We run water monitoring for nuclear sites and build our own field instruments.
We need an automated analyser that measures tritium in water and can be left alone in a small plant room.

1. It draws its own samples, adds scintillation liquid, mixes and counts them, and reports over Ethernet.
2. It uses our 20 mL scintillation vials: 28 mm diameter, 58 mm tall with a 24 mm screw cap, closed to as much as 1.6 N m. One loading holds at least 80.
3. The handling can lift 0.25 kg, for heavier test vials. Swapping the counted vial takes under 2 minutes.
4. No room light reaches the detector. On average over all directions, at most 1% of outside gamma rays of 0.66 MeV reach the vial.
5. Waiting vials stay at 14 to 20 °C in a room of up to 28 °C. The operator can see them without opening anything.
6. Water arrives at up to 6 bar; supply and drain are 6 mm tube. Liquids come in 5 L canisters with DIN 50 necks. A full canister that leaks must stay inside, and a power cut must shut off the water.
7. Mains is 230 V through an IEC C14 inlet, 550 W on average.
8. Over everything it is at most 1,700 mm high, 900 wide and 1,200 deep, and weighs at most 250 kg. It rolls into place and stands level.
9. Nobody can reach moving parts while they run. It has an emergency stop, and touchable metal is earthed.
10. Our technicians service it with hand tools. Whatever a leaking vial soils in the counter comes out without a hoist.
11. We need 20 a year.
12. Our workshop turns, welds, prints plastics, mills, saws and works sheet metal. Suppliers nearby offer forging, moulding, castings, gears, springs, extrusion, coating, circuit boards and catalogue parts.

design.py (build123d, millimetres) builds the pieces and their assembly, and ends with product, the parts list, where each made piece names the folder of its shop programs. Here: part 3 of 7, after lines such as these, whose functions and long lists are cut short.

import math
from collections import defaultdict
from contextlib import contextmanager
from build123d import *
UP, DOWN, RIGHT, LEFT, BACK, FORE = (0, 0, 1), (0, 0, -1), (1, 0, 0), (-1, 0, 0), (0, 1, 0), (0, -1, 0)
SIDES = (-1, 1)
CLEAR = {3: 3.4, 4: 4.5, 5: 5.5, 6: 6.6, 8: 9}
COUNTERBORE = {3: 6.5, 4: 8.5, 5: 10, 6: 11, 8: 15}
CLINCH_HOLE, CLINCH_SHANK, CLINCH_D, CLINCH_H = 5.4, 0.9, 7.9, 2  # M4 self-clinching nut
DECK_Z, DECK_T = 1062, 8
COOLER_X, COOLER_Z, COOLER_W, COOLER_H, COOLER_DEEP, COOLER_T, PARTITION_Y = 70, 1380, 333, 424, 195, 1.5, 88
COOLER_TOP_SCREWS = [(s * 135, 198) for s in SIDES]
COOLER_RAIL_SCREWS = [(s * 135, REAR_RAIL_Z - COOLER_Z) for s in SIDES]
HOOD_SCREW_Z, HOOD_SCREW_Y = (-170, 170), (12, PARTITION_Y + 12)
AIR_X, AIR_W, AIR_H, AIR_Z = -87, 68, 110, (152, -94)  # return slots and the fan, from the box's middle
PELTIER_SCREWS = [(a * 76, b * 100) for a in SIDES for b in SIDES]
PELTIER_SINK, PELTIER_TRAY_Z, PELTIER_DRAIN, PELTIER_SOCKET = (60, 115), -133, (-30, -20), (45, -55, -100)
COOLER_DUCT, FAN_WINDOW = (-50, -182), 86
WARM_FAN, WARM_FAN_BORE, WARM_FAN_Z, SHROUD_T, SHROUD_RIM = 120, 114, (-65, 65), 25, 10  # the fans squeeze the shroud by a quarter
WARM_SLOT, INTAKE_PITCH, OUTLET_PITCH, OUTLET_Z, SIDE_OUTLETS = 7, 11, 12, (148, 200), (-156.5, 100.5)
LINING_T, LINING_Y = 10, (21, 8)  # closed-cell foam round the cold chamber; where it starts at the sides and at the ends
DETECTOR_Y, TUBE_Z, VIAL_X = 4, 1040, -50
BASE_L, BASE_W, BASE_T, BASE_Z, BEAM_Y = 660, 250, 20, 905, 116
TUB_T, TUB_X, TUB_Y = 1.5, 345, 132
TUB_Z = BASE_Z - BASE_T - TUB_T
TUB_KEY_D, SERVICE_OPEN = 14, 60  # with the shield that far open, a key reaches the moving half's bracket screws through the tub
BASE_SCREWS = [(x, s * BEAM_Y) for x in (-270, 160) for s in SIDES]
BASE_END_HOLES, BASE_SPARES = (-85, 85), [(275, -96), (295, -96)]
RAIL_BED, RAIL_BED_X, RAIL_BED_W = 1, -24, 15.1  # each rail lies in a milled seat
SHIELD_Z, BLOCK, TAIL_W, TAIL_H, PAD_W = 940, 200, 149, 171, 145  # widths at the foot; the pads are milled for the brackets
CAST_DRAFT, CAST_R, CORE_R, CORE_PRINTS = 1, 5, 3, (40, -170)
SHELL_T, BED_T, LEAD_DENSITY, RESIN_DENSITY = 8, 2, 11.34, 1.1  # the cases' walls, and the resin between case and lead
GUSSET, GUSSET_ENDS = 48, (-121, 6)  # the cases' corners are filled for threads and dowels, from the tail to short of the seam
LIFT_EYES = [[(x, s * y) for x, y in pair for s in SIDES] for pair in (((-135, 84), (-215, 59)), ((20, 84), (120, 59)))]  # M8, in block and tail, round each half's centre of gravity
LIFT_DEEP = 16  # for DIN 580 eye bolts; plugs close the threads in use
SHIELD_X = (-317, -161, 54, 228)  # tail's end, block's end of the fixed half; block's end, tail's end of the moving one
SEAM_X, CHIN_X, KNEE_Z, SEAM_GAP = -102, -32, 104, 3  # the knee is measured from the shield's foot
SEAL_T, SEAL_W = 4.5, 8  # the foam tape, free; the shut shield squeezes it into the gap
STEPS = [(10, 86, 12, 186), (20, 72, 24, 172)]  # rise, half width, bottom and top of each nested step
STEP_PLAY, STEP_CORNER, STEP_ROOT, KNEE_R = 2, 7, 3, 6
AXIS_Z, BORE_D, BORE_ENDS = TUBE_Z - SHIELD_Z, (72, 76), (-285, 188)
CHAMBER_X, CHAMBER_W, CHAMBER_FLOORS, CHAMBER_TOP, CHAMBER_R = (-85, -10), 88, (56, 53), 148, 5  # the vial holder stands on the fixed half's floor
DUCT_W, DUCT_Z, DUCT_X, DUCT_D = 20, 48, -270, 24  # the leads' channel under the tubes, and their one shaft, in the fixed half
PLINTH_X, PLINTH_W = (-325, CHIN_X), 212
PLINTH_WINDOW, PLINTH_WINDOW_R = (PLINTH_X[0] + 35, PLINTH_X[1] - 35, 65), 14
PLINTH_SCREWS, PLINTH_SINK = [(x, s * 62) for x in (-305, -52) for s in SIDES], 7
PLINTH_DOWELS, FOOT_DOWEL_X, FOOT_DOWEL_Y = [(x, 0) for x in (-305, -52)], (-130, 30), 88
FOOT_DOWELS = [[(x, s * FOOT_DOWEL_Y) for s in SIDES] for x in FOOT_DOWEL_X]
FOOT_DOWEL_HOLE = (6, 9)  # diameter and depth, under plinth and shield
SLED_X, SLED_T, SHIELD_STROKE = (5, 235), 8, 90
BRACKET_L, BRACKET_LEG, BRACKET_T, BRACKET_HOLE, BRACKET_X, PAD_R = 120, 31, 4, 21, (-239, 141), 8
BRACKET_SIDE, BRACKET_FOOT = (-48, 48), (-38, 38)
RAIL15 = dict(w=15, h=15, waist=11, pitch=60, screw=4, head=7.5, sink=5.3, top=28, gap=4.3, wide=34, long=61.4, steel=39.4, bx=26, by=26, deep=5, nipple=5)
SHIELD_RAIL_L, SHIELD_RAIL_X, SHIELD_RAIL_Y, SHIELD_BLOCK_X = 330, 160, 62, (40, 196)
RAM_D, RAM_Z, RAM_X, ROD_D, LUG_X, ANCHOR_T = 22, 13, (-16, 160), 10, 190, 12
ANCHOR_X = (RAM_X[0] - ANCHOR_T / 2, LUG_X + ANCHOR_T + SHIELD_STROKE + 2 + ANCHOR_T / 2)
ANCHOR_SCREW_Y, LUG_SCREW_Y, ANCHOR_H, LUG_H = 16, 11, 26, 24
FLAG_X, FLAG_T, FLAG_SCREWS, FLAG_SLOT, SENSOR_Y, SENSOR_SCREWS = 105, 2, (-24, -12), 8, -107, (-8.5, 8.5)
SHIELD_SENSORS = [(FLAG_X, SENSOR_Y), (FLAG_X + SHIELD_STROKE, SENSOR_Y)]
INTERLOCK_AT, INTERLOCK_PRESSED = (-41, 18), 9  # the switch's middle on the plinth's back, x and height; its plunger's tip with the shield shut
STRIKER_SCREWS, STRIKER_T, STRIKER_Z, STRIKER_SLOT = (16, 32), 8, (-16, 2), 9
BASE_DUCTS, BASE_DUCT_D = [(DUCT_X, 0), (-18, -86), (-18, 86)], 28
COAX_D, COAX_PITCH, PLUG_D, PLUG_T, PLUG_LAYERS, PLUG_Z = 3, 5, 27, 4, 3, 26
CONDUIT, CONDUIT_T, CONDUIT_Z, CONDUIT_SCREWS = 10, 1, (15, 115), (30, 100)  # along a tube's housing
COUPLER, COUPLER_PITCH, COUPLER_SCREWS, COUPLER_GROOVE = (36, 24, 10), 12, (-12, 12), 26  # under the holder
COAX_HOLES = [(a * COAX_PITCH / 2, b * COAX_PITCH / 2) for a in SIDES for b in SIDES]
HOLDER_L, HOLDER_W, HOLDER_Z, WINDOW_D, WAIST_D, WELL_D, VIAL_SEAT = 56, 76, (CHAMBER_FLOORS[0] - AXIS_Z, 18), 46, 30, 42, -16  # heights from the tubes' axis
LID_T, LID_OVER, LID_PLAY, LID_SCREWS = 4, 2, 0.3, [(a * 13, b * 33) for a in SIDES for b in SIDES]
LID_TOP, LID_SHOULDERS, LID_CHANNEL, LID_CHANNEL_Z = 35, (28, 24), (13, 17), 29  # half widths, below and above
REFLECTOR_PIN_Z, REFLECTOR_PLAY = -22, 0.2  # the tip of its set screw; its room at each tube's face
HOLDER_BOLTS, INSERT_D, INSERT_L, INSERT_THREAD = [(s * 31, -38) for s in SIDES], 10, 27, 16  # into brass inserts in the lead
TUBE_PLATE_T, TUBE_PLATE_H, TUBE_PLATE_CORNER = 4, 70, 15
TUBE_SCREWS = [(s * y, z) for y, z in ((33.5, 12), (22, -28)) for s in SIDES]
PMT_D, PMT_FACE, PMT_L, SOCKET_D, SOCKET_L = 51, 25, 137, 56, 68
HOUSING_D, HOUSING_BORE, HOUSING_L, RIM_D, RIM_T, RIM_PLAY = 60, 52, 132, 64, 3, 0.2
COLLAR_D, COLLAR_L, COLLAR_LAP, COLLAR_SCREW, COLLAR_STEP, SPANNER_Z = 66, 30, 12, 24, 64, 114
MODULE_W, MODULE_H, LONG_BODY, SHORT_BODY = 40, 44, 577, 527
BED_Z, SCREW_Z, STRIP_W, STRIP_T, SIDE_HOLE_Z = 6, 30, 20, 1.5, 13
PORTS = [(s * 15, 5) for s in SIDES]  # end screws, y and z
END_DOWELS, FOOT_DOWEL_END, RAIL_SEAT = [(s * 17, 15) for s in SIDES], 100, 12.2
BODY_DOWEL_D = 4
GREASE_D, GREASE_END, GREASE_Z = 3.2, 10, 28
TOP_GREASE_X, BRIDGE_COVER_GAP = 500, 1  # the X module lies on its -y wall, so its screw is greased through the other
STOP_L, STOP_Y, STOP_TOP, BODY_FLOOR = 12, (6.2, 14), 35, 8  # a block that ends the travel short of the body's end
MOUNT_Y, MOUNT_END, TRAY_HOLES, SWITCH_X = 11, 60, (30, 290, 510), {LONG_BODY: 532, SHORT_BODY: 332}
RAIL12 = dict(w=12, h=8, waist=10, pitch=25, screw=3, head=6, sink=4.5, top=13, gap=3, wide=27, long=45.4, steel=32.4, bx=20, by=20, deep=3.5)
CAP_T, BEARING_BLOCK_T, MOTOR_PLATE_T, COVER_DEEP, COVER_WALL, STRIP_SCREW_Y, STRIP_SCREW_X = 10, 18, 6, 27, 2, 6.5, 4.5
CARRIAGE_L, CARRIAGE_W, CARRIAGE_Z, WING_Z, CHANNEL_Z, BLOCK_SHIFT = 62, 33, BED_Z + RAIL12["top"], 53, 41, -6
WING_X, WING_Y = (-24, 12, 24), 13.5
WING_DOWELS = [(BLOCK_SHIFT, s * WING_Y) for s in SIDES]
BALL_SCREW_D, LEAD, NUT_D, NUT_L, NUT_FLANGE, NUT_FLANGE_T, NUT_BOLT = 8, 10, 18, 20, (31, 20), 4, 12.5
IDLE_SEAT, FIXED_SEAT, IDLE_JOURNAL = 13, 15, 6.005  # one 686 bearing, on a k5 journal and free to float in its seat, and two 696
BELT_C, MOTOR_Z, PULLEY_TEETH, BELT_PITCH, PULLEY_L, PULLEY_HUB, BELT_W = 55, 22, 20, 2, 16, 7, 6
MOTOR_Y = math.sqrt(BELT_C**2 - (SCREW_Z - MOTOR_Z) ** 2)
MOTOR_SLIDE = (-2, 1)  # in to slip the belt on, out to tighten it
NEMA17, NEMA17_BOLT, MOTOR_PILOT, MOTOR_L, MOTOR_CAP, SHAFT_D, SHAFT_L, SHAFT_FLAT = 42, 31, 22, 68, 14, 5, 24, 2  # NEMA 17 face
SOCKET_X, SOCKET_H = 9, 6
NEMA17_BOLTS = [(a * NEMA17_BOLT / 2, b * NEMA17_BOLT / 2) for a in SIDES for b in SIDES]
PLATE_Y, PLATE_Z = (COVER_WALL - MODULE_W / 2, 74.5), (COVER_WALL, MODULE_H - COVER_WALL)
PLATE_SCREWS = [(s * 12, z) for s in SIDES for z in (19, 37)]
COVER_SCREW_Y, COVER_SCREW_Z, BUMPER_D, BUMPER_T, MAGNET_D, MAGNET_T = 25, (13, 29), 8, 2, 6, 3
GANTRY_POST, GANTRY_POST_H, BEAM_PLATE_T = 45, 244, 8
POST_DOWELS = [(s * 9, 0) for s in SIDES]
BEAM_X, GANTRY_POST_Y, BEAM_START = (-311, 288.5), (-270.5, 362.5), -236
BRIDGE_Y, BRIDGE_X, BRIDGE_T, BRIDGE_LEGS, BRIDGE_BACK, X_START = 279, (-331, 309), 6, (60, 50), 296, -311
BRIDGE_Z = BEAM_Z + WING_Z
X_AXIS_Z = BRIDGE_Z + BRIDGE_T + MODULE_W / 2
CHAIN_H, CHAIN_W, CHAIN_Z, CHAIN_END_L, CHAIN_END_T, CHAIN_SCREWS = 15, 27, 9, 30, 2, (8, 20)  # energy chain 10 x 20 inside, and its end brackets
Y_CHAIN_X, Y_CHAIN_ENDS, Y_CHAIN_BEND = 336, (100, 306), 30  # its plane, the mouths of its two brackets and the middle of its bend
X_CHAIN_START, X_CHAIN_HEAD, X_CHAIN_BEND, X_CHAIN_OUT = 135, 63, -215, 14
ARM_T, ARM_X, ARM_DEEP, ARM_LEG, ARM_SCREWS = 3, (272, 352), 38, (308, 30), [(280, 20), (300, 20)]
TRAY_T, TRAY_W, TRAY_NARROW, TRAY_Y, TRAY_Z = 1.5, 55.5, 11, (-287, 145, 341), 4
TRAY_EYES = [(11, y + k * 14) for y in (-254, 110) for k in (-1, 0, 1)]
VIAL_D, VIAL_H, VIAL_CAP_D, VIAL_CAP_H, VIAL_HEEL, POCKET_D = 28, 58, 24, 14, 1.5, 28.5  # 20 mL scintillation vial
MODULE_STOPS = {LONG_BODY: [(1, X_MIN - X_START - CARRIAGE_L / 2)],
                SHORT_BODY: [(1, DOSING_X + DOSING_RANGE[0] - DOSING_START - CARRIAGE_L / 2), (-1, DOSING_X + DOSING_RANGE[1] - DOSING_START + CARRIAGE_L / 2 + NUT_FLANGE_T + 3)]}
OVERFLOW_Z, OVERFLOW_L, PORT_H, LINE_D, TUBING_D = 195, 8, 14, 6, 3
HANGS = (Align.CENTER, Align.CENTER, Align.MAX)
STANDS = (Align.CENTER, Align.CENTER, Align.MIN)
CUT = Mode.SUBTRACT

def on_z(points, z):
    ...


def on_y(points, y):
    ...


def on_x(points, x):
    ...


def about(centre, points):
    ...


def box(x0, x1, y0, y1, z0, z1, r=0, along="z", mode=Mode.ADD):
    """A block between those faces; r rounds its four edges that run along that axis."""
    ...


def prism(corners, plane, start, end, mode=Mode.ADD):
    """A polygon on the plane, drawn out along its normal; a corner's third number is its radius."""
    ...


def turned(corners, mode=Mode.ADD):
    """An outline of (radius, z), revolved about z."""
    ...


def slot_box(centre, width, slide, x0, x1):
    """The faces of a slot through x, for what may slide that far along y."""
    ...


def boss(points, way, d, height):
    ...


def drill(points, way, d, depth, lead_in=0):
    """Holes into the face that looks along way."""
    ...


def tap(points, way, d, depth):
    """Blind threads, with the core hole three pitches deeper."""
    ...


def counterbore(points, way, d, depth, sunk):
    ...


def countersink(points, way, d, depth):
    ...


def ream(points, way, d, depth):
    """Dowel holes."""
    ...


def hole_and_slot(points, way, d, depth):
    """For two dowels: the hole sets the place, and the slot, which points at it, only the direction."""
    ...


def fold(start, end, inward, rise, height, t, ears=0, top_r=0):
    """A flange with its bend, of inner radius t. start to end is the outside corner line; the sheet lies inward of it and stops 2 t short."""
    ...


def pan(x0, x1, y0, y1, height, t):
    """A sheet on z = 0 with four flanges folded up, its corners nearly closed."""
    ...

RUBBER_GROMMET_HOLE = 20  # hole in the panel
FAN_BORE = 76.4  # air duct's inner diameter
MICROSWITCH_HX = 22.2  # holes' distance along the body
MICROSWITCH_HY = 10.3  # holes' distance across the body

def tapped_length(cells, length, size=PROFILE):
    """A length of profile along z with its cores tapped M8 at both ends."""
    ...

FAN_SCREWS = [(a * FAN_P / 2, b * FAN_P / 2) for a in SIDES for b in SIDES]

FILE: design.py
def make_cooler_chassis():
    t, x, z = COOLER_T, COOLER_W / 2 - COOLER_T, COOLER_H / 2
    with BuildPart() as chassis:
        box(2 * t - x, x - 2 * t, 0, t, 2 * t - z, z - 2 * t)
        for s in SIDES:
            fold((s * x, 0, 2 * t - z), (s * x, 0, z - 2 * t), (-s, 0, 0), BACK, 20, t)
            fold((2 * t - x, 0, s * z), (x - 2 * t, 0, s * z), (0, 0, -s), BACK, COOLER_DEEP - 2 * t, t, t - 0.3)
            drill([(s * x, HOOD_SCREW_Y[0], h) for h in HOOD_SCREW_Z], (s, 0, 0), CLINCH_HOLE, t)
        drill(on_y(COOLER_TOP_SCREWS + COOLER_RAIL_SCREWS, 0), FORE, CLEAR[4], t)
        for dx, rows in ((-22, ((-36, 12), (15, 48))), (0, ((-52, -10), (-7, 12), (15, 48))), (22, ((-36, 12), (15, 48)))):  # three staggered columns of slots
            for z0, z1 in rows:
                box(AIR_X + dx - 9.5, AIR_X + dx + 9.5, 0, t, AIR_Z[0] + z0, AIR_Z[0] + z1, mode=CUT)
        for points, d in (([(AIR_X, AIR_Z[1])], FAN_BORE), (about((AIR_X, AIR_Z[1]), FAN_SCREWS), CLEAR[4]), ([COOLER_DUCT], RUBBER_GROMMET_HOLE)):
            drill(on_y(points, 0), FORE, d, t)
        for k in range(-11, 12):  # half the warm air leaves downward
            box(OUTLET_PITCH * k - WARM_SLOT / 2, OUTLET_PITCH * k + WARM_SLOT / 2, PARTITION_Y + 15, COOLER_DEEP - 18, -z, t - z, 3, mode=CUT)
    return chassis.part


def make_cooler_hood():
    t, x, z = COOLER_T, COOLER_W / 2, COOLER_H / 2
    with BuildPart() as hood:
        box(2 * t - x, x - 2 * t, COOLER_DEEP - t, COOLER_DEEP, -z, z)
        for s in SIDES:
            fold((s * x, COOLER_DEEP, -z), (s * x, COOLER_DEEP, z), (-s, 0, 0), FORE, COOLER_DEEP, t)
            drill([(s * x, y, h) for y in HOOD_SCREW_Y for h in HOOD_SCREW_Z], (s, 0, 0), CLEAR[4], t)
        for s, first in ((1, SIDE_OUTLETS[0]), (-1, SIDE_OUTLETS[0]), (-1, SIDE_OUTLETS[1])):  # warm air leaves at the sides
            for k in range(5):
                box(s * x, s * (x - t), 115, 162, first + 14 * k - WARM_SLOT / 2, first + 14 * k + WARM_SLOT / 2, 3, "x", CUT)
        for k in range(-11, 12):  # and high at the back; fresh air comes in only in front of the fans
            box(OUTLET_PITCH * k - WARM_SLOT / 2, OUTLET_PITCH * k + WARM_SLOT / 2, COOLER_DEEP - t, COOLER_DEEP, *OUTLET_Z, 3, "y", CUT)
        for middle in WARM_FAN_Z:
            for k in range(10):
                h = middle + (k - 4.5) * INTAKE_PITCH
                box(-WARM_FAN_BORE / 2, WARM_FAN_BORE / 2, COOLER_DEEP - t, COOLER_DEEP, h - WARM_SLOT / 2, h + WARM_SLOT / 2, 3, "y", CUT)
    return hood.part


def make_fan_shroud():
    """Soft foam, between the hood and the warm fans' frames: they draw outside air and none of their own."""
    x, z, half = WARM_FAN / 2 + SHROUD_RIM, WARM_FAN_Z[1] + WARM_FAN / 2 + SHROUD_RIM, WARM_FAN_BORE / 2
    with BuildPart() as shroud:
        box(-x, x, -SHROUD_T, 0, -z, z, 6, "y")
        for middle in WARM_FAN_Z:
            box(-half, half, -SHROUD_T, 0, middle - half, middle + half, 6, "y", CUT)
    return shroud.part


COLD_X, COLD_Z, COLD_Y = COOLER_W / 2 - COOLER_T, COOLER_H / 2 - COOLER_T, PARTITION_Y - LINING_T


def cold_window(y0, y1):
    box(-PELTIER_SINK[0] - 3, PELTIER_SINK[0] + 3, y0, y1, PELTIER_TRAY_Z - 13, PELTIER_SINK[1] + 3, 3, "y", CUT)


def make_partition_lining():
    with BuildPart() as lining:
        box(-COLD_X, COLD_X, -LINING_T, 0, 0.5 - COLD_Z, COLD_Z - 0.5)
        cold_window(-LINING_T, 0)
        drill(on_y(PELTIER_SCREWS, 0), BACK, 12, LINING_T)
    return lining.part


def make_side_lining():
    with BuildPart() as lining:
        box(0.5 - COLD_Z, COLD_Z - 0.5, LINING_Y[0], COLD_Y, 0, LINING_T)
    return lining.part


def make_end_lining():
    half = COLD_X - LINING_T - 0.5
    with BuildPart() as lining:
        box(-half, half, LINING_Y[1], COLD_Y, 0, LINING_T)
    return lining.part


def make_cooler_partition():
    t, x, z = COOLER_T, COOLER_W / 2 - COOLER_T, COOLER_H / 2 - COOLER_T - 0.5
    with BuildPart() as partition:
        box(2 * t - x, x - 2 * t, 0, t, -z, z)
        for s in SIDES:
            fold((s * x, 0, -z), (s * x, 0, z), (-s, 0, 0), BACK, 20, t)
            drill([(s * x, HOOD_SCREW_Y[1] - PARTITION_Y, h) for h in HOOD_SCREW_Z], (s, 0, 0), CLINCH_HOLE, t)
        cold_window(0, t)
        drill(on_y(PELTIER_SCREWS, 0), FORE, CLEAR[4], t)
    return partition.part


def make_peltier_unit():
    """Air-to-air thermoelectric cooler: cold sink, fan, drip tray and socket ahead of its plate, warm sink and two fans behind."""
    (x, z), (sx, sy, sz) = PELTIER_SINK, PELTIER_SOCKET
    with BuildPart() as unit:
        box(-85, 85, 0, 6, -160, 160, 4, "y")
        box(-x, x, -35, 0, -z, z)
        box(-66, 66, 6, 60, -150, 150)
        with Locations((0, 36, 0)), GridLocations(12, 1, 10, 1):
            Box(8, 48, 300, mode=CUT)
        with Locations((0, -20, 0)), GridLocations(12, 1, 9, 1):
            Box(8, 30, 2 * z, mode=CUT)
        for y, middle in ((-60, 0), *((60, h) for h in WARM_FAN_Z)):
            box(-WARM_FAN / 2, WARM_FAN / 2, y, y + 25, middle - WARM_FAN / 2, middle + WARM_FAN / 2, 6, "y")
            drill([(0, y + 25, middle)], BACK, WARM_FAN_BORE, 25)
            boss([(0, y, middle)], BACK, 42, 25)
        box(-x, x, -42, 0, PELTIER_TRAY_Z, -z - 6)
        box(2 - x, x - 2, -40, -2, PELTIER_TRAY_Z + 2, -z, mode=CUT)
        boss([(*PELTIER_DRAIN, PELTIER_TRAY_Z)], DOWN, LINE_D + 5, 10)  # push-in port
        drill([(*PELTIER_DRAIN, PELTIER_TRAY_Z + 2)], UP, LINE_D, 12)
        box(sx - 15, sx + 15, sy, -35, sz - 10, sz + 20, 2, "y")
        drill([(sx, sy + 6, sz - 10)], DOWN, 6.4, 12)
        drill(on_y(PELTIER_SCREWS, 0), FORE, 4, 6)
    return unit.part


# ---------------------------------------------------------------- profile rails
def rail_holes(kind, length, every=1):
    count = int((length - 10) // kind["pitch"]) + 1
    return [(k - (count - 1) / 2) * kind["pitch"] for k in range(count) if k % every == 0 or k == count - 1]


def block_holes(kind):
    return [(a * kind["bx"] / 2, b * kind["by"] / 2) for a in SIDES for b in SIDES]


def rail_section(kind, play):
    w, n, h = kind["w"] / 2 + play, kind["waist"] / 2 + play, kind["h"]
    half = [(w, -play), (w, 0.45 * h), (n, 0.58 * h), (n, 0.68 * h), (w, 0.8 * h), (w, h + play)]
    return half + [(-y, z) for y, z in half[::-1]]


def make_rail(kind, length):
    holes = [(x, 0, kind["h"]) for x in rail_holes(kind, length)]
    with BuildPart() as rail:
        prism(rail_section(kind, 0), Plane.YZ, -length / 2, length / 2)
        drill(holes, UP, CLEAR[kind["screw"]], kind["h"])
        drill(holes, UP, kind["head"], kind["sink"])
    return rail.part


def make_block(kind):
    half = kind["wide"] / 2
    with BuildPart() as block:
        box(-kind["steel"] / 2, kind["steel"] / 2, -half, half, kind["gap"], kind["top"])
        box(-kind["long"] / 2, kind["long"] / 2, 0.4 - half, half - 0.4, kind["gap"], kind["top"] - 0.5)
        prism(rail_section(kind, 0.05), Plane.YZ, -kind["long"], kind["long"], CUT)
        drill(on_z(block_holes(kind), kind["top"]), UP, kind["screw"], kind["deep"])
        if "nipple" in kind:
            boss([(kind["long"] / 2, 0, kind["top"] - 6)], RIGHT, kind["nipple"] + 2, 2)
            boss([(kind["long"] / 2, 0, kind["top"] - 6)], RIGHT, kind["nipple"], 6)
    return block.part


# ---------------------------------------------------------------- detector
SHIELD_RAIL_HOLES = [(SHIELD_RAIL_X + x, s * SHIELD_RAIL_Y) for s in SIDES for x in rail_holes(RAIL15, SHIELD_RAIL_L)]
SHIELD_BLOCKS = [(x, s * SHIELD_RAIL_Y) for s in SIDES for x in SHIELD_BLOCK_X]
SLED_SCREWS = [p for at in SHIELD_BLOCKS for p in about(at, block_holes(RAIL15))]
LUG_SCREWS = [(LUG_X + ANCHOR_T / 2, s * LUG_SCREW_Y) for s in SIDES]
ANCHOR_SCREWS = [(x, s * ANCHOR_SCREW_Y) for x in ANCHOR_X for s in SIDES]


def bracket_feet(x):
    return [(x + dx, s * (PAD_W / 2 + BRACKET_HOLE)) for s in SIDES for dx in BRACKET_FOOT]


def sensor_screws(places):
    return [(x + dx, y) for x, y in places for dx in SENSOR_SCREWS]


def make_tub():
    with BuildPart() as tub:
        pan(-TUB_X, TUB_X, -TUB_Y, TUB_Y, DECK_Z - DECK_T - 0.5 - TUB_Z, TUB_T)
        drill(on_z(BASE_SCREWS, TUB_T), UP, CLEAR[6], TUB_T)
        drill(on_z(BASE_DUCTS, TUB_T), UP, RUBBER_GROMMET_HOLE, TUB_T)
        for s in SIDES:
            drill([(BRACKET_X[1] + dx + SERVICE_OPEN, s * TUB_Y, SHIELD_Z + BRACKET_HOLE - TUB_Z) for dx in BRACKET_SIDE], (0, s, 0), TUB_KEY_D, TUB_T)
    return tub.part


def rail_bed(s):
    y = s * SHIELD_RAIL_Y
    return RAIL_BED_X, BASE_L / 2 + RAIL_BED_W, y - RAIL_BED_W / 2, y + RAIL_BED_W / 2, -RAIL_BED, 0

def make_detector_base():
    with BuildPart() as base:
        box(-BASE_L / 2, BASE_L / 2, -BASE_W / 2, BASE_W / 2, -BASE_T, 0, 10)
        for s in SIDES:
            box(*rail_bed(s), 7, mode=CUT)
        drill(on_z(BASE_SCREWS, 0), UP, CLEAR[6], BASE_T)
        drill(on_z(BASE_DUCTS, 0), UP, BASE_DUCT_D, BASE_T)
        drill(on_z(FOOT_DOWELS[1], 0), UP, CLEAR[8], BASE_T)  # the moving half's dowels are driven from below
        ream(on_z(PLINTH_DOWELS, 0), UP, 6, 9)
        tap(on_z(PLINTH_SCREWS, 0), UP, 6, 14)
        tap(on_z(SHIELD_RAIL_HOLES, -RAIL_BED) + on_z(ANCHOR_SCREWS + BASE_SPARES, 0), UP, 4, 12)
        tap(on_z(sensor_screws(SHIELD_SENSORS), 0), UP, 3, 8)
        tap([(BASE_L / 2, y, -BASE_T / 2) for y in BASE_END_HOLES], RIGHT, 8, 16)
    return base.part


def make_light_plug():
    """Foam, as cut: a stack of them is squeezed into the lead's shaft, round the four coaxial leads."""
    with BuildPart() as plug:
        Cylinder(PLUG_D / 2, PLUG_T, align=HANGS)
        drill(on_z(COAX_HOLES, 0), UP, COAX_D, PLUG_T)
    return plug.part


INTERLOCK_SCREWS = [(INTERLOCK_AT[0] - s * MICROSWITCH_HY / 2, INTERLOCK_AT[1] + s * MICROSWITCH_HX / 2) for s in SIDES]


def make_plinth():
    h = SHIELD_Z - BASE_Z
    with BuildPart() as plinth:
        box(*PLINTH_X, -PLINTH_W / 2, PLINTH_W / 2, -h, 0)
        box(*PLINTH_WINDOW[:2], -PLINTH_WINDOW[2], PLINTH_WINDOW[2], -h, 0, PLINTH_WINDOW_R, mode=CUT)
        counterbore(on_z(PLINTH_SCREWS, 0), UP, 6, h, PLINTH_SINK)
        tap(on_z(bracket_feet(BRACKET_X[0]), 0), UP, 6, 12)
        ream(on_z(FOOT_DOWELS[0], 0), UP, 6, 9)
        hole_and_slot(on_z(PLINTH_DOWELS, -h), DOWN, *FOOT_DOWEL_HOLE)
        tap([(x, PLINTH_W / 2, z - h) for x, z in INTERLOCK_SCREWS], BACK, 3, 8)
    return plinth.part


def make_sled():
    """The carriage plate under the moving half."""
    with BuildPart() as sled:
        box(*SLED_X, -PLINTH_W / 2, PLINTH_W / 2, -SLED_T, 0, 6)
        countersink(on_z(SLED_SCREWS + LUG_SCREWS, 0), UP, 4, SLED_T)
        drill(on_z(bracket_feet(BRACKET_X[1]), 0), UP, 6, SLED_T)
        tap([(FLAG_X + x, -PLINTH_W / 2, -SLED_T / 2) for x in FLAG_SCREWS], FORE, 3, 8)
        tap([(x, PLINTH_W / 2, -SLED_T / 2) for x in STRIKER_SCREWS], BACK, 4, 10)
        ream(on_z(FOOT_DOWELS[1], -SLED_T), DOWN, 6, SLED_T)
    return sled.part


def behind_seam(shift, clear=0):
    """Side view of all that lies left of the seam, which is upright above the knee and runs down at 45 degrees to the chin; clear is added square to each face."""
    x, chin, knee = SEAM_X + shift + clear, CHIN_X + shift + clear, KNEE_Z + clear * math.tan(math.radians(45 / 2))
    return [(-400, -10), (chin, -10), (chin, knee - (chin - x), KNEE_R), (x, knee, KNEE_R), (x, BLOCK + 10), (-400, BLOCK + 10)]


def seam_step(shift, half, z0, z1, clear=0):
    with BuildPart() as step:
        prism(behind_seam(shift, clear), Plane.XZ, -half, half)
        box(SEAM_X - 10, 50, -half, half, z0, z1, STEP_CORNER, "x", Mode.INTERSECT)
    return step.part


def grown(step, by):
    rise, half, z0, z1 = step
    return rise, half + by, z0 - by, z1 + by


def tube_room(k):
    """Cuts bore, cable channel and chamber from the lead of half k."""
    x0, x1 = ((BORE_ENDS[0], 0), (SEAM_X, BORE_ENDS[1]))[k]
    with BuildPart() as bore:
        boss([(x0, 0, AXIS_Z)], RIGHT, BORE_D[k], x1 - x0)
        box(x0, x1, -DUCT_W / 2, DUCT_W / 2, DUCT_Z, AXIS_Z, 4, "x")
        fillet(bore.edges(Select.NEW).filter_by(Axis.X), CAST_R)
        fillet(bore.edges().filter_by(Plane.YZ), CORE_R)
    add(bore.part, mode=CUT)
    box(CHAMBER_X[k], (0, SEAM_X)[k], -CHAMBER_W / 2, CHAMBER_W / 2, CHAMBER_FLOORS[k], CHAMBER_TOP, CHAMBER_R, "x", CUT)


def cable_shaft():
    drill([(DUCT_X, 0, -10)], DOWN, DUCT_D, DUCT_Z + 24)


SHIELD_ENDS = (SHIELD_X[0], SHIELD_X[1], CORE_PRINTS[0]), (SHIELD_X[3], SHIELD_X[2], CORE_PRINTS[1])


def shield_lumps(k, inset=0):
    """Tail and block of half k, drafted from the foot and that far inside their faces; both run on past the seam."""
    *ends, open_end = SHIELD_ENDS[k]
    for end, width, height in zip(ends, (TAIL_W, BLOCK), (TAIL_H, BLOCK)):
        start = end - SIDES[k] * inset
        with BuildSketch(Plane.XY.offset(inset), mode=Mode.PRIVATE) as foot:
            with Locations(((start + open_end) / 2, 0)):
                Rectangle(abs(start - open_end), width - 2 * inset)
        yield extrude(foot.sketch, amount=height - 2 * inset, taper=CAST_DRAFT, mode=Mode.PRIVATE), width / 2, height


def shield_blank(k):
    """The outside, blended where tail and block meet."""
    with BuildPart() as blank:
        add([lump for lump, *_ in shield_lumps(k)])
        shoulder = blank.faces().sort_by_distance((SHIELD_ENDS[k][1], BLOCK / 2 - 14, AXIS_Z))[0]
        fillet([e for e in shoulder.edges() if abs(e.center().Y) < TAIL_W / 2 and 1 < e.center().Z < TAIL_H + 1], CAST_R)
    return blank.part


def shield_core(k, bed=0):
    """The hollow of a case, less a bed of that thickness. It only widens toward the seam, so the lead slides in from there."""
    tail_end, _, open_end = SHIELD_ENDS[k]
    leg = GUSSET + bed * math.sqrt(2)
    with BuildPart() as core:
        for (lump, half, height), gusset_end in zip(shield_lumps(k, SHELL_T + bed), (open_end, GUSSET_ENDS[k] - SIDES[k] * bed)):
            with BuildPart():
                add(lump.fillet(CORE_R, [e for e in lump.edges() if abs(e.center().X - open_end) > SHELL_T]))
                for s in SIDES:
                    for z, up in ((0, 1), (height, -1)):
                        prism([(s * half, z), (s * (half - leg), z), (s * half, z + up * leg)], Plane.YZ, *sorted((tail_end, gusset_end)), CUT)
    return core.part


def pad_box(x, s):
    """The cut that leaves a bracket's pad."""
    return x - BRACKET_L / 2 - PAD_R, x + BRACKET_L / 2 + PAD_R, s * PAD_W / 2, s * (PAD_W / 2 + 3 * PAD_R), 0, BRACKET_LEG + 2


def shield_casting(k, blank):
    """A case as cast from that blank: shut all round, but for the seam and the fixed half's shaft."""
    with BuildPart() as casting:
        add(blank)
        add(shield_core(k), mode=CUT)
        if k:
            prism(behind_seam(0, SEAM_GAP), Plane.XZ, -BLOCK, BLOCK, CUT)
        else:
            prism(behind_seam(0), Plane.XZ, -BLOCK, BLOCK, Mode.INTERSECT)
            cable_shaft()
    return casting.part


def shield_case(k):
    add(shield_casting(k, shield_blank(k)))
    for s in SIDES:
        box(*pad_box(BRACKET_X[k], s), PAD_R, mode=CUT)
        tap([(BRACKET_X[k] + dx, s * PAD_W / 2, BRACKET_HOLE) for dx in BRACKET_SIDE], (0, s, 0), 6, 14)
    hole_and_slot(on_z(FOOT_DOWELS[k], 0), DOWN, *FOOT_DOWEL_HOLE)
    tap(lift_threads(k), UP, 8, LIFT_DEEP)


def lift_threads(k):
    return on_z(LIFT_EYES[k][:2], BLOCK) + on_z(LIFT_EYES[k][2:], TAIL_H)


def make_fixed_shield():
    """Each half is a finished case in which a lead casting is bedded cold. It hangs level from the four threads in its top;
    the whole detector hangs from the four in the two tails, under a spreader."""
    with BuildPart() as half:
        shield_case(0)
    return half.part


def make_moving_shield():
    """To change a tube: take out this half's bracket screws, open it, unscrew the right tube and push that into its bore. It then lifts straight off its dowels."""
    with BuildPart() as half:
        shield_case(1)
    return half.part


HOLDER_INSERTS = on_x(about((0, AXIS_Z), HOLDER_BOLTS), VIAL_X - HOLDER_L / 2)


def make_fixed_lead():
    """Both steps are lead: the first enters the other case, and the second the other lead."""
    with BuildPart() as casting:
        add(shield_core(0, BED_T))
        prism(behind_seam(0), Plane.XZ, -BLOCK, BLOCK, Mode.INTERSECT)
        for step in STEPS:
            add(seam_step(*step))
        fillet(casting.edges(Select.NEW), STEP_ROOT)
        tube_room(0)
        cable_shaft()
        drill(HOLDER_INSERTS, RIGHT, INSERT_D, INSERT_L)
    return casting.part


def make_moving_lead():
    with BuildPart() as casting:
        add(shield_core(1, BED_T))
        prism(behind_seam(STEPS[0][0], SEAM_GAP), Plane.XZ, -BLOCK, BLOCK, CUT)
        add(seam_step(*grown(STEPS[1], STEP_PLAY), SEAM_GAP), mode=CUT)
        tube_room(1)
    return casting.part


def make_holder_insert():
    """Knurled, and cast into the fixed lead."""
    with BuildPart() as insert:
        Cylinder(INSERT_D / 2, INSERT_L, align=HANGS)
        drill([(0, 0, 0)], UP, 4, INSERT_THREAD)
    return insert.part


def make_bed(k):
    """Black resin, run in while a jig on foot and dowels holds the lead's steps in place; it carries the lead and shuts out the light."""
    with BuildPart() as bed:
        add(shield_core(k))
        add(shield_core(k, BED_T), mode=CUT)
        if k:
            prism(behind_seam(STEPS[0][0], SEAM_GAP), Plane.XZ, -BLOCK, BLOCK, CUT)
        else:
            prism(behind_seam(0), Plane.XZ, -BLOCK, BLOCK, Mode.INTERSECT)
            cable_shaft()
    return bed.part


def make_light_seal():
    """Foam tape laid round the first step's face, at its free thickness."""
    rise, half, z0, z1 = grown(STEPS[0], -1)
    with BuildPart() as seal:
        add(seam_step(rise, half, z0, z1, SEAL_T))
        prism(behind_seam(rise), Plane.XZ, -BLOCK, BLOCK, CUT)
        box(-200, 50, SEAL_W - half, half - SEAL_W, z0 + SEAL_W, z1 - SEAL_W, STEP_CORNER, "x", CUT)
    return seal.part


def make_shield_bracket():
    t, half = BRACKET_T, BRACKET_L / 2
    with BuildPart() as bracket:
        prism([(-half, 2 * t), (half, 2 * t), (half, BRACKET_LEG, 8), (-half, BRACKET_LEG, 8)], Plane.XY, 0, t)
        fold((-half, 0, 0), (half, 0, 0), BACK, UP, BRACKET_LEG, t, top_r=8)
        drill([(x, BRACKET_HOLE, t) for x in BRACKET_FOOT], UP, CLEAR[6], t)
        drill([(x, t, BRACKET_HOLE) for x in BRACKET_SIDE], BACK, CLEAR[6], t)
    return bracket.part


def make_anchor():
    """Holds the actuator's foot; a second one is the stop at the open end."""
    with BuildPart() as anchor:
        box(-ANCHOR_T / 2, ANCHOR_T / 2, -22, 22, 0, ANCHOR_H)
        counterbore([(0, s * ANCHOR_SCREW_Y, ANCHOR_H) for s in SIDES], UP, 4, ANCHOR_H, 6)
        countersink([(-ANCHOR_T / 2, 0, RAM_Z)], LEFT, 5, ANCHOR_T)
    return anchor.part


RAM_DROP = SHIELD_Z - SLED_T - BASE_Z - RAM_Z


def make_lug():
    with BuildPart() as lug:
        box(0, ANCHOR_T, -17, 17, -LUG_H, 0)
        tap([(ANCHOR_T / 2, s * LUG_SCREW_Y, 0) for s in SIDES], UP, 4, 10)
        counterbore([(ANCHOR_T, 0, -RAM_DROP)], RIGHT, 5, ANCHOR_T, 5.5)
    return lug.part


def make_actuator_case():
    length = RAM_X[1] - RAM_X[0]
    with BuildPart() as case:
        turned([(0, 0), (RAM_D / 2, 0), (RAM_D / 2, length - 1), (RAM_D / 2 - 1, length), (0, length)])
        drill([(0, 0, length)], UP, ROD_D + 0.1, 120)
        drill([(0, 0, 0)], DOWN, 5, 10)
    return case.part


def make_actuator_rod():
    with BuildPart() as rod:
        Cylinder(ROD_D / 2, 150, align=HANGS)
        drill([(0, 0, 0)], UP, 5, 12)
    return rod.part


def make_flag():
    with BuildPart() as flag:
        prism([(-31, 4, 2), (-31, -6, 2), (-5, -6), (-5, -21, 2), (5, -21, 2), (5, 4, 2)], Plane.XY, 0, FLAG_T)
        with BuildSketch() as slots:  # they set where the shield counts as shut
            with Locations(*[(x, 0) for x in FLAG_SCREWS]):
                SlotOverall(FLAG_SLOT, CLEAR[3])
        extrude(slots.sketch, amount=FLAG_T, mode=CUT)
    return flag.part


def make_sensor():
    with BuildPart() as sensor:
        box(-12.5, 12.5, -4, 4, 0, 4, 1)
        box(-5, 5, -4, 4, 4, 20)
        drill([(x, 0, 4) for x in SENSOR_SCREWS], UP, CLEAR[3], 4)
    return sensor.part


def make_slot_sensor():
    """The flag passes between its two towers."""
    with BuildPart() as sensor:
        box(-12.5, 12.5, -6.5, 6.5, 0, 4, 1)
        box(-3.5, 3.5, -6.5, 6.5, 4, 19)
        box(-3.5, 3.5, -2.5, 2.5, 8, 19, mode=CUT)
        drill([(x, 0, 4) for x in SENSOR_SCREWS], UP, CLEAR[3], 4)
    return sensor.part


def make_striker():
    """On the sled's back edge. It is set in its slots to press the interlock switch only while the light seal is squeezed."""
    with BuildPart() as striker:
        box(INTERLOCK_AT[0] + INTERLOCK_PRESSED, STRIKER_SCREWS[1] + 9, *STRIKER_Z, 0, STRIKER_T, 2)
        with BuildSketch() as slots:
            with Locations(*[(x, -SLED_T / 2) for x in STRIKER_SCREWS]):
                SlotOverall(STRIKER_SLOT, CLEAR[4])
        extrude(slots.sketch, amount=STRIKER_T, mode=CUT)
    return striker.part


GROOVE_Z = HOLDER_Z[0] + COUPLER[2]


def make_vial_holder():
    """A cradle: with the lid off, the reflector lifts out between the tubes."""
    x, w, (foot, top), r = HOLDER_L / 2, HOLDER_W / 2, HOLDER_Z, HOUSING_BORE / 2
    with BuildPart() as holder:
        box(-x, x, -w, w, foot, top)
        drill([(x, 0, 0)], RIGHT, HOUSING_BORE, HOLDER_L)
        box(-x, x, -r, r, 0, top, mode=CUT)
        box(-x, x, -COUPLER_GROOVE / 2, COUPLER_GROOVE / 2, foot, GROOVE_Z, mode=CUT)
        for s in SIDES:
            drill([(s * x, 0, 0)], (s, 0, 0), RIM_D + RIM_PLAY, RIM_T)
            tap(on_x(TUBE_SCREWS, s * x), (s, 0, 0), 3, 7)
        drill(on_x(HOLDER_BOLTS, x), RIGHT, CLEAR[4], HOLDER_L)
        tap(on_z(LID_SCREWS, top), UP, 3, 7)
        drill([(0, 0, GROOVE_Z)], DOWN, 4, -GROOVE_Z)
        drill([(dx, 0, GROOVE_Z) for dx in COUPLER_SCREWS], DOWN, 3, -GROOVE_Z)
    return holder.part


def make_holder_lid():
    """A flange with a raised middle that arches over reflector and rims."""
    x, w, seat, flange = HOLDER_L / 2 - LID_PLAY, HOLDER_W / 2 + LID_OVER, HOLDER_Z[1], HOLDER_Z[1] + LID_T

    def trapezium(halves, z0):
        return [(-halves[0], z0), (halves[0], z0), (halves[1], LID_TOP), (-halves[1], LID_TOP)]

    with BuildPart() as lid:
        box(-x, x, -w, w, seat, flange, 3)
        prism(trapezium(LID_SHOULDERS, flange), Plane.YZ, -x, x)
        prism(trapezium(LID_CHANNEL, LID_CHANNEL_Z), Plane.XZ, -w, w, CUT)
        drill([(x, 0, 0)], RIGHT, HOUSING_BORE + LID_PLAY, HOLDER_L)
        for s in SIDES:
            drill([(s * x, 0, 0)], (s, 0, 0), RIM_D + 2 * LID_PLAY, RIM_T)
        drill([(0, 0, LID_TOP)], UP, WELL_D, LID_TOP)
        countersink(on_z(LID_SCREWS, flange), UP, 3, LID_T)
    return lid.part


def make_coupler():
    """The right tube's two leads plug in here, and pull out as the tube is drawn off."""
    length, width, height = COUPLER
    with BuildPart() as coupler:
        box(-length / 2, length / 2, -width / 2, width / 2, -height, 0, 2, "x")
        for s in SIDES:
            drill([(s * length / 2, t * COUPLER_PITCH / 2, -height / 2) for t in SIDES], (s, 0, 0), 7, 8)
        drill([(x, 0, 0) for x in COUPLER_SCREWS], UP, CLEAR[3], height)
    return coupler.part


def make_conduit():
    """Under a tube's housing, along z. It keeps the right tube's two leads clear of the half that slides."""
    half = CONDUIT / 2
    with BuildPart() as conduit:
        box(-half, half, -CONDUIT, 0, *CONDUIT_Z)
        box(CONDUIT_T - half, half - CONDUIT_T, CONDUIT_T - CONDUIT, -CONDUIT_T, *CONDUIT_Z, mode=CUT)
        drill([(0, 0, z) for z in CONDUIT_SCREWS], BACK, CLEAR[3], CONDUIT_T)
        drill([(0, -CONDUIT, z) for z in CONDUIT_SCREWS], FORE, COUNTERBORE[3], CONDUIT_T)
    return conduit.part


def reflector_outline():
    r, end = HOUSING_BORE / 2 - 0.1, PMT_FACE - REFLECTOR_PLAY
    return [(WINDOW_D / 2, -end), (r - 0.5, -end), (r, 0.5 - end), (r, end - 0.5), (r - 0.5, end), (WINDOW_D / 2, end), (WAIST_D / 2, 0)]


def make_reflector():
    """PTFE sleeve along the tubes' axis. It flares from the vial to the whole of each cathode; the vial comes in from +y, and the tip of a set screw below keeps the sleeve in line."""
    r = HOUSING_BORE / 2
    with BuildPart() as sleeve:
        turned(reflector_outline())
        drill([(0, r, 0)], BACK, POCKET_D, r - VIAL_SEAT)
        drill([(0, -r, 0)], FORE, 4.1, r + REFLECTOR_PIN_Z)
    return sleeve.part


def make_tube_plate():
    with BuildPart() as plate:
        box(-HOLDER_W / 2, HOLDER_W / 2, -TUBE_PLATE_H / 2, TUBE_PLATE_H / 2, 0, TUBE_PLATE_T)
        chamfer(plate.edges().filter_by(Axis.Z), TUBE_PLATE_CORNER)
        drill([(0, 0, TUBE_PLATE_T)], UP, HOUSING_D + 0.4, TUBE_PLATE_T)
        drill(on_z(TUBE_SCREWS, TUBE_PLATE_T), UP, CLEAR[3], TUBE_PLATE_T)
    return plate.part


def housing_outline():
    r, bore = HOUSING_D / 2, HOUSING_BORE / 2
    return [(bore, 0), (RIM_D / 2 - 0.5, 0), (RIM_D / 2, 0.5), (RIM_D / 2, RIM_T), (r, RIM_T), (r, HOUSING_L - 0.5), (r - 0.5, HOUSING_L), (bore + 0.5, HOUSING_L), (bore, HOUSING_L - 0.5)]


def make_tube_housing():
    with BuildPart() as housing:
        turned(housing_outline())
        for s in SIDES:
            drill([(s * HOUSING_D / 2, 0, SPANNER_Z)], (s, 0, 0), 3.5, 2)
        drill([(0, -HOUSING_D / 2, z) for z in CONDUIT_SCREWS], FORE, 3, HOUSING_D / 2)
    return housing.part


def collar_outline():
    r, lap, bore = COLLAR_D / 2, HOUSING_D / 2 + 0.05, SOCKET_D / 2 + 0.05
    return [(lap + 0.5, 0), (r - 0.5, 0), (r, 0.5), (r, COLLAR_LAP), (COLLAR_STEP / 2, COLLAR_LAP), (COLLAR_STEP / 2, COLLAR_L), (bore, COLLAR_L), (bore, COLLAR_LAP), (lap, COLLAR_LAP), (lap, 0.5)]


def make_tube_collar():
    with BuildPart() as collar:
        turned(collar_outline())
        for s in SIDES:
            drill([(0, s * COLLAR_STEP / 2, COLLAR_SCREW)], (0, s, 0), 3, 5)
    return collar.part


def make_photomultiplier():
    with BuildPart() as tube:
        Cylinder(PMT_D / 2, PMT_L, align=STANDS)
    return tube.part


def make_tube_socket():
    with BuildPart() as socket:
        turned([(0, 0), (SOCKET_D / 2, 0), (SOCKET_D / 2, SOCKET_L - 2), (SOCKET_D / 2 - 2, SOCKET_L), (0, SOCKET_L)])
    return socket.part


# ---------------------------------------------------------------- screw modules
def module_rail(length):
    return length - 6


def module_rail_screws(length):
    return [(length / 2 + x, 0) for x in rail_holes(RAIL12, module_rail(length), every=3)]


def module_mounts(length):
    return [(x, s * MOUNT_Y) for x in (MOUNT_END, length / 2, length - MOUNT_END) for s in SIDES]


def module_dowels(length):
    return [(x, -MOUNT_Y) for x in (FOOT_DOWEL_END, length - FOOT_DOWEL_END)]


def stop_screws(length):
    return [(tip - way * (BUMPER_T + STOP_L / 2), sum(STOP_Y) / 2) for way, tip in MODULE_STOPS[length]]


def module_outline():
    w = MODULE_W / 2
    return [(-w, 0), (w, 0), (w, MODULE_H - 2), (w - 2, MODULE_H), (2 - w, MODULE_H), (-w, MODULE_H - 2)]


def module_body(length):
    w, h = MODULE_W / 2, MODULE_H
    half = [(w, 0), (w, 20), (w - 1, 20.5), (w - 1, 22), (w, 22.5), (w, h - 2), (w - 2, h), (w - 3, h), (w - 3, 18), (w - 6, 18), (w - 6, BODY_FLOOR), (RAIL_SEAT / 2, BODY_FLOOR), (RAIL_SEAT / 2, BED_Z)]
    prism(half + [(-y, z) for y, z in half[::-1]], Plane.YZ, 0, length)
    drill(on_z(module_rail_screws(length), BED_Z), UP, 3, BED_Z)
    drill(on_z(module_mounts(length), 0), DOWN, 4, BODY_FLOOR)
    hole_and_slot(on_z(module_dowels(length), 0), DOWN, BODY_DOWEL_D, BODY_FLOOR)
    countersink(on_z(stop_screws(length), 0), DOWN, 4, BODY_FLOOR)
    for x, way in ((0, LEFT), (length, RIGHT)):
        tap(on_x(PORTS, x), way, 3, 9)
        ream(on_x(END_DOWELS, x), way, 3, 7)
    drill([(x, -w, GREASE_Z) for x in (GREASE_END, length - GREASE_END)], FORE, GREASE_D, 3)
    drill([(x, -w, SIDE_HOLE_Z) for x in TRAY_HOLES], FORE, 3, 6)
    drill([(SWITCH_X[length], w, SIDE_HOLE_Z)], BACK, 3, 6)


def make_long_body():
    with BuildPart() as body:
        module_body(LONG_BODY)
        drill([(X_CHAIN_START - X_START + x, MODULE_W / 2, X_CHAIN_OUT) for x in CHAIN_SCREWS], BACK, 3, 6)
        drill([(TOP_GREASE_X, MODULE_W / 2, SCREW_Z)], BACK, GREASE_D, 3)
    return body.part


def make_short_body():
    with BuildPart() as body:
        module_body(SHORT_BODY)
    return body.part


def make_stop_block():
    half = (STOP_Y[1] - STOP_Y[0]) / 2
    with BuildPart() as block:
        box(-STOP_L / 2, STOP_L / 2, -half, half, BODY_FLOOR, STOP_TOP)
        tap([(0, 0, BODY_FLOOR)], DOWN, 4, 10)
    return block.part


def strip_screws(length):
    return [(x, s * STRIP_SCREW_Y) for x in (-STRIP_SCREW_X, length + STRIP_SCREW_X) for s in SIDES]


def cover_strip(length):
    box(-CAP_T + 0.5, length + CAP_T - 0.5, -STRIP_W / 2, STRIP_W / 2, 0, STRIP_T, 1)
    drill(on_z(strip_screws(length), STRIP_T), UP, CLEAR[3], STRIP_T)


def make_long_strip():
    with BuildPart() as strip:
        cover_strip(LONG_BODY)
    return strip.part


def make_short_strip():
    with BuildPart() as strip:
        cover_strip(SHORT_BODY)
    return strip.part


def end_piece(t, sunk):
    """What closes a body's end, from x = 0 outward: it carries the cover strip, sits on two dowels and is held by two screws."""
    prism(module_outline(), Plane.YZ, 0, t)
    box(0, t, -STRIP_W / 2 - 0.5, STRIP_W / 2 + 0.5, MODULE_H - STRIP_T, MODULE_H, mode=CUT)
    counterbore(on_x(PORTS, t), RIGHT, 3, t, sunk)
    ream(on_x(END_DOWELS, 0), LEFT, 3, min(t, CAP_T + 1))
    tap([(STRIP_SCREW_X, s * STRIP_SCREW_Y, MODULE_H - STRIP_T) for s in SIDES], UP, 3, 5.5)


def make_end_cap():
    with BuildPart() as cap:
        end_piece(CAP_T, 4)
        drill([(0, 0, SCREW_Z)], LEFT, IDLE_SEAT, 7, lead_in=0.4)
    return cap.part


def make_bearing_block():
    t = BEARING_BLOCK_T
    with BuildPart() as block:
        end_piece(t, 5)
        drill([(t, 0, SCREW_Z)], RIGHT, 12.5, t)
        drill([(t, 0, SCREW_Z)], RIGHT, FIXED_SEAT, 10, lead_in=0.4)
        tap(on_x(PLATE_SCREWS, t), RIGHT, 3, 7.5)
    return block.part


MOTOR_BOLTS = about((MOTOR_Y, MOTOR_Z), NEMA17_BOLTS)
MOTOR_SLOTS = [((MOTOR_Y, MOTOR_Z), MOTOR_PILOT + 0.2)] + [(bolt, CLEAR[3]) for bolt in MOTOR_BOLTS]  # NEMA 17 pilot and screws
COVER_SUNK_SCREWS = [(CLEAR[3], -MODULE_W / 2, z) for z in COVER_SCREW_Z]


def cover_screws(out):
    """The belt cover's screws, that far outside the motor plate's edge."""
    x = MOTOR_PLATE_T / 2
    return [([(x, PLATE_Y[1] + out, z) for z in COVER_SCREW_Z], BACK), ([(x, COVER_SCREW_Y, PLATE_Z[1] + out)], UP)]


def make_motor_plate():
    t = MOTOR_PLATE_T
    with BuildPart() as plate:
        box(0, t, *PLATE_Y, *PLATE_Z, 3, "x")
        drill([(t, 0, SCREW_Z)], RIGHT, 12.5, t)
        for centre, width in MOTOR_SLOTS:
            box(*slot_box(centre, width, MOTOR_SLIDE, 0, t), width / 2 - 0.1, "x", CUT)
        drill(on_x(PLATE_SCREWS, t), RIGHT, CLEAR[3], t)
        for points, way in cover_screws(0):
            tap(points, way, 3, 5.5)
        tap([(x, PLATE_Y[0], z) for x, _, z in COVER_SUNK_SCREWS], FORE, 3, 5.5)
    return plate.part


def belt_cover(low):
    """A cap over the motor plate, hollow from that y on."""
    t, play = COVER_WALL, 0.2
    box(0, COVER_DEEP, PLATE_Y[0] - t, PLATE_Y[1] + t, 0, MODULE_H, 2, "x")
    box(0, COVER_DEEP - t, low - play, PLATE_Y[1] + play, PLATE_Z[0] - play, PLATE_Z[1] + play, 2, "x", CUT)
    for points, way in cover_screws(t):
        drill(points, way, CLEAR[3], t)


def make_belt_cover():
    with BuildPart() as cover:
        belt_cover(PLATE_Y[0])
        countersink(COVER_SUNK_SCREWS, FORE, 3, COVER_WALL)
    return cover.part


def make_bridge_belt_cover():
    """The bridge's foot closes its open side, so it lifts off with the module in place; its three screws face up and forward."""
    with BuildPart() as cover:
        belt_cover(-MODULE_W)
        box(0, COVER_DEEP, -MODULE_W, PLATE_Y[0] - COVER_WALL + BRIDGE_COVER_GAP, 0, MODULE_H, mode=CUT)
    return cover.part


CARRIAGE_SCREWS = about((BLOCK_SHIFT, 0), block_holes(RAIL12))
CARRIAGE_SEAT = CARRIAGE_Z + 17


def wing_holes(rows):
    return [(WING_X[k], s * WING_Y) for k in rows for s in SIDES]


def make_carriage():
    x, w = CARRIAGE_L / 2, CARRIAGE_W / 2
    with BuildPart() as carriage:
        box(-x, x, -w, w, CARRIAGE_Z, WING_Z)
        box(-x, x, -STRIP_W / 2 - 0.5, STRIP_W / 2 + 0.5, CHANNEL_Z, WING_Z, mode=CUT)
        counterbore(on_z(CARRIAGE_SCREWS, WING_Z), UP, 3, WING_Z - CARRIAGE_Z, WING_Z - CARRIAGE_SEAT)
        tap(on_z(wing_holes(range(3)), WING_Z), UP, 3, 9)
        ream(on_z(WING_DOWELS, WING_Z), UP, 3, 6)
        drill([(x, 0, SCREW_Z)], RIGHT, BALL_SCREW_D + 2, CARRIAGE_L)
        drill([(x, 0, SCREW_Z)], RIGHT, NUT_D + 0.1, NUT_L + 1)
        tap([(x, s * NUT_BOLT, SCREW_Z) for s in SIDES], RIGHT, 3, 8)
        drill([(BLOCK_SHIFT, w, SCREW_Z)], BACK, MAGNET_D + 0.1, MAGNET_T)
    return carriage.part


def screw_marks(length):
    """Along the ball screw: its shoulder, the end of the bearing journal, its tip."""
    shoulder = length + BEARING_BLOCK_T - 10
    return shoulder, shoulder + 16, shoulder + 33


def make_ball_screw(length):
    shoulder, journal, tip = screw_marks(length)
    r = BALL_SCREW_D / 2
    with BuildPart() as screw:
        turned([(0, -6), (2.6, -6), (IDLE_JOURNAL / 2, -5.6), (IDLE_JOURNAL / 2, 0), (r, 0), (r, shoulder), (3, shoulder), (3, journal), (SHAFT_D / 2, journal), (SHAFT_D / 2, tip - 0.3), (SHAFT_D / 2 - 0.3, tip), (0, tip)])
        box(SHAFT_FLAT, r, -r, r, journal + 1, tip, mode=CUT)
    return screw.part


def make_ball_nut():
    with BuildPart() as nut:
        Cylinder(NUT_D / 2, NUT_L, align=HANGS)
        box(-NUT_FLANGE[1] / 2, NUT_FLANGE[1] / 2, -NUT_FLANGE[0] / 2, NUT_FLANGE[0] / 2, 0, NUT_FLANGE_T, 6)
        drill([(0, 0, NUT_FLANGE_T)], UP, BALL_SCREW_D, NUT_L + NUT_FLANGE_T)
        drill([(0, s * NUT_BOLT, NUT_FLANGE_T) for s in SIDES], UP, CLEAR[3], NUT_FLANGE_T)
    return nut.part


def make_motor_flange():
    with BuildPart() as flange:
        box(-NEMA17 / 2, NEMA17 / 2, -NEMA17 / 2, NEMA17 / 2, -6, 0, 5)
        boss([(0, 0, -6)], DOWN, NEMA17 - 1, MOTOR_CAP - 6)
        boss([(0, 0, 0)], UP, MOTOR_PILOT, 2)
        drill([(0, 0, 2)], UP, SHAFT_D + 0.1, MOTOR_CAP + 2)
        drill(on_z(NEMA17_BOLTS, 0), UP, 3, 5)
    return flange.part


def make_motor_stator():
    with BuildPart() as stator:
        box(-NEMA17 / 2, NEMA17 / 2, -NEMA17 / 2, NEMA17 / 2, -MOTOR_L, -MOTOR_CAP)
        chamfer(stator.edges().filter_by(Axis.Z), 4.5)
        drill([(0, 0, -MOTOR_CAP)], UP, 26.1, 32)
        box(SOCKET_X - 4, SOCKET_X + 4, -11, 11, -MOTOR_L - SOCKET_H, -MOTOR_L, 1)  # keyed socket of coils and encoder
        box(SOCKET_X - 2.8, SOCKET_X + 2.8, -9.8, 9.8, -MOTOR_L - SOCKET_H, -MOTOR_L - 1, mode=CUT)
    return stator.part


def make_motor_rotor():
    with BuildPart() as rotor:
        turned([(0, -MOTOR_CAP - 32), (13, -MOTOR_CAP - 32), (13, -MOTOR_CAP), (SHAFT_D / 2, -MOTOR_CAP), (SHAFT_D / 2, SHAFT_L - 0.3), (SHAFT_D / 2 - 0.3, SHAFT_L), (0, SHAFT_L)])
        box(SHAFT_FLAT, SHAFT_D, -SHAFT_D, SHAFT_D, 7, SHAFT_L, mode=CUT)
    return rotor.part


PULLEY_R = PULLEY_TEETH * BELT_PITCH / (2 * math.pi)


def make_pulley():
    with BuildPart() as pulley:
        turned([(SHAFT_D / 2, 0), (8, 0), (8, PULLEY_HUB + 1), (PULLEY_R - 0.25, PULLEY_HUB + 1), (PULLEY_R - 0.25, PULLEY_L - 1), (8, PULLEY_L - 1), (8, PULLEY_L), (SHAFT_D / 2, PULLEY_L)])
        with Locations((0, 0, PULLEY_HUB + 1)), PolarLocations(PULLEY_R - 0.25, PULLEY_TEETH):
            Box(1.5, 1.2, PULLEY_L - PULLEY_HUB - 2, align=STANDS, mode=CUT)
        drill([(8, 0, PULLEY_HUB / 2)], RIGHT, 3, 6.5)
    return pulley.part

def make_belt():
    def along(s, out):
        """The point s along the pitch line, from the top of the first pulley, and that far outside it."""
        side, s = divmod(s, BELT_C + math.pi * PULLEY_R)
        turn, r = max(s - BELT_C, 0) / PULLEY_R, PULLEY_R + out
        x, y = min(s, BELT_C) + r * math.sin(turn), r * math.cos(turn)
        return (BELT_C - x, -y) if side % 2 else (x, y)

    tooth = [(-0.58, -0.25), (-0.35, -0.95), (0.35, -0.95), (0.58, -0.25)]
    teeth = round(2 * BELT_C / BELT_PITCH) + PULLEY_TEETH
    with BuildPart() as belt:
        with BuildSketch():
            with Locations((BELT_C / 2, 0)):
                SlotCenterToCenter(BELT_C, 2 * PULLEY_R + 0.75)
        extrude(amount=BELT_W / 2, both=True)
        prism([along((k + 0.5) * BELT_PITCH + ds, out) for k in range(teeth) for ds, out in tooth], Plane.XY, -BELT_W, BELT_W, CUT)
    return belt.part


def make_home_switch():
    with BuildPart() as switch:
        box(-6, 6, -5, 22, 0, 5, 1.5)
        drill([(0, 0, 5)], UP, CLEAR[3], 5)
    return switch.part


# ---------------------------------------------------------------- gantry
def make_gantry_post():
    with BuildPart() as post:
        tapped_length(1, GANTRY_POST_H, GANTRY_POST)
        ream(on_z(POST_DOWELS, 0), DOWN, 4, 7)
    return post.part


def make_beam_plate():
    half = GANTRY_POST / 2
    with BuildPart() as plate:
        box(-half, half, GANTRY_POST_Y[0] - half, GANTRY_POST_Y[1] + half, -BEAM_PLATE_T, 0, 2)
        countersink([(0, y, 0) for y in GANTRY_POST_Y], UP, 8, BEAM_PLATE_T)
        drill([(y, BEAM_START + x, 0) for x, y in module_mounts(LONG_BODY)], UP, CLEAR[4], BEAM_PLATE_T)
        ream([(-y, BEAM_START + x, 0) for x, y in module_dowels(LONG_BODY)], UP, 4, BEAM_PLATE_T)
    return plate.part


def make_cable_tray():
    t, (y0, y1, y2) = TRAY_T, TRAY_Y
    with BuildPart() as tray:
        prism([(2 * t, y0), (TRAY_W - 2 * t, y0), (TRAY_W - 2 * t, y1), (TRAY_NARROW, y1), (TRAY_NARROW, y2), (2 * t, y2)], Plane.XY, 0, t)
        fold((0, y0, 0), (0, y2, 0), RIGHT, UP, 14, t)
        fold((TRAY_W, y0, 0), (TRAY_W, y1, 0), LEFT, UP, 10, t)
        drill([(t, BEAM_START + x, SIDE_HOLE_Z - TRAY_Z) for x in TRAY_HOLES], RIGHT, CLEAR[3], t)
        drill(on_z(TRAY_EYES + [(Y_CHAIN_X - BEAM_X[1] - MODULE_W / 2, Y_CHAIN_ENDS[0] + y) for y in CHAIN_SCREWS], t), UP, CLEAR[3], t)
    return tray.part


BRIDGE_FEET = [(x + dx, BRIDGE_Y - BRIDGE_BACK + dy) for x in BEAM_X for dy, dx in wing_holes((0, 1))]
BRIDGE_MOUNTS = [(X_START + x, X_AXIS_Z - BRIDGE_Z + z) for x, z in module_mounts(LONG_BODY)]


def make_bridge():
    """Angle that carries the X module; its inside corner runs along y = 0."""
    t, (foot, back) = BRIDGE_T, BRIDGE_LEGS
    with BuildPart() as bridge:
        prism([(t - foot, 0), (t, 0), (t, back), (0, back), (0, t), (t - foot, t)], Plane.YZ, *BRIDGE_X)
        countersink(on_z(BRIDGE_FEET, t), UP, 3, t)
        countersink(on_y(BRIDGE_MOUNTS, t), BACK, 4, t)
        drill([(x, t, t + z) for x, z in ARM_SCREWS], BACK, 4, t)
    return bridge.part
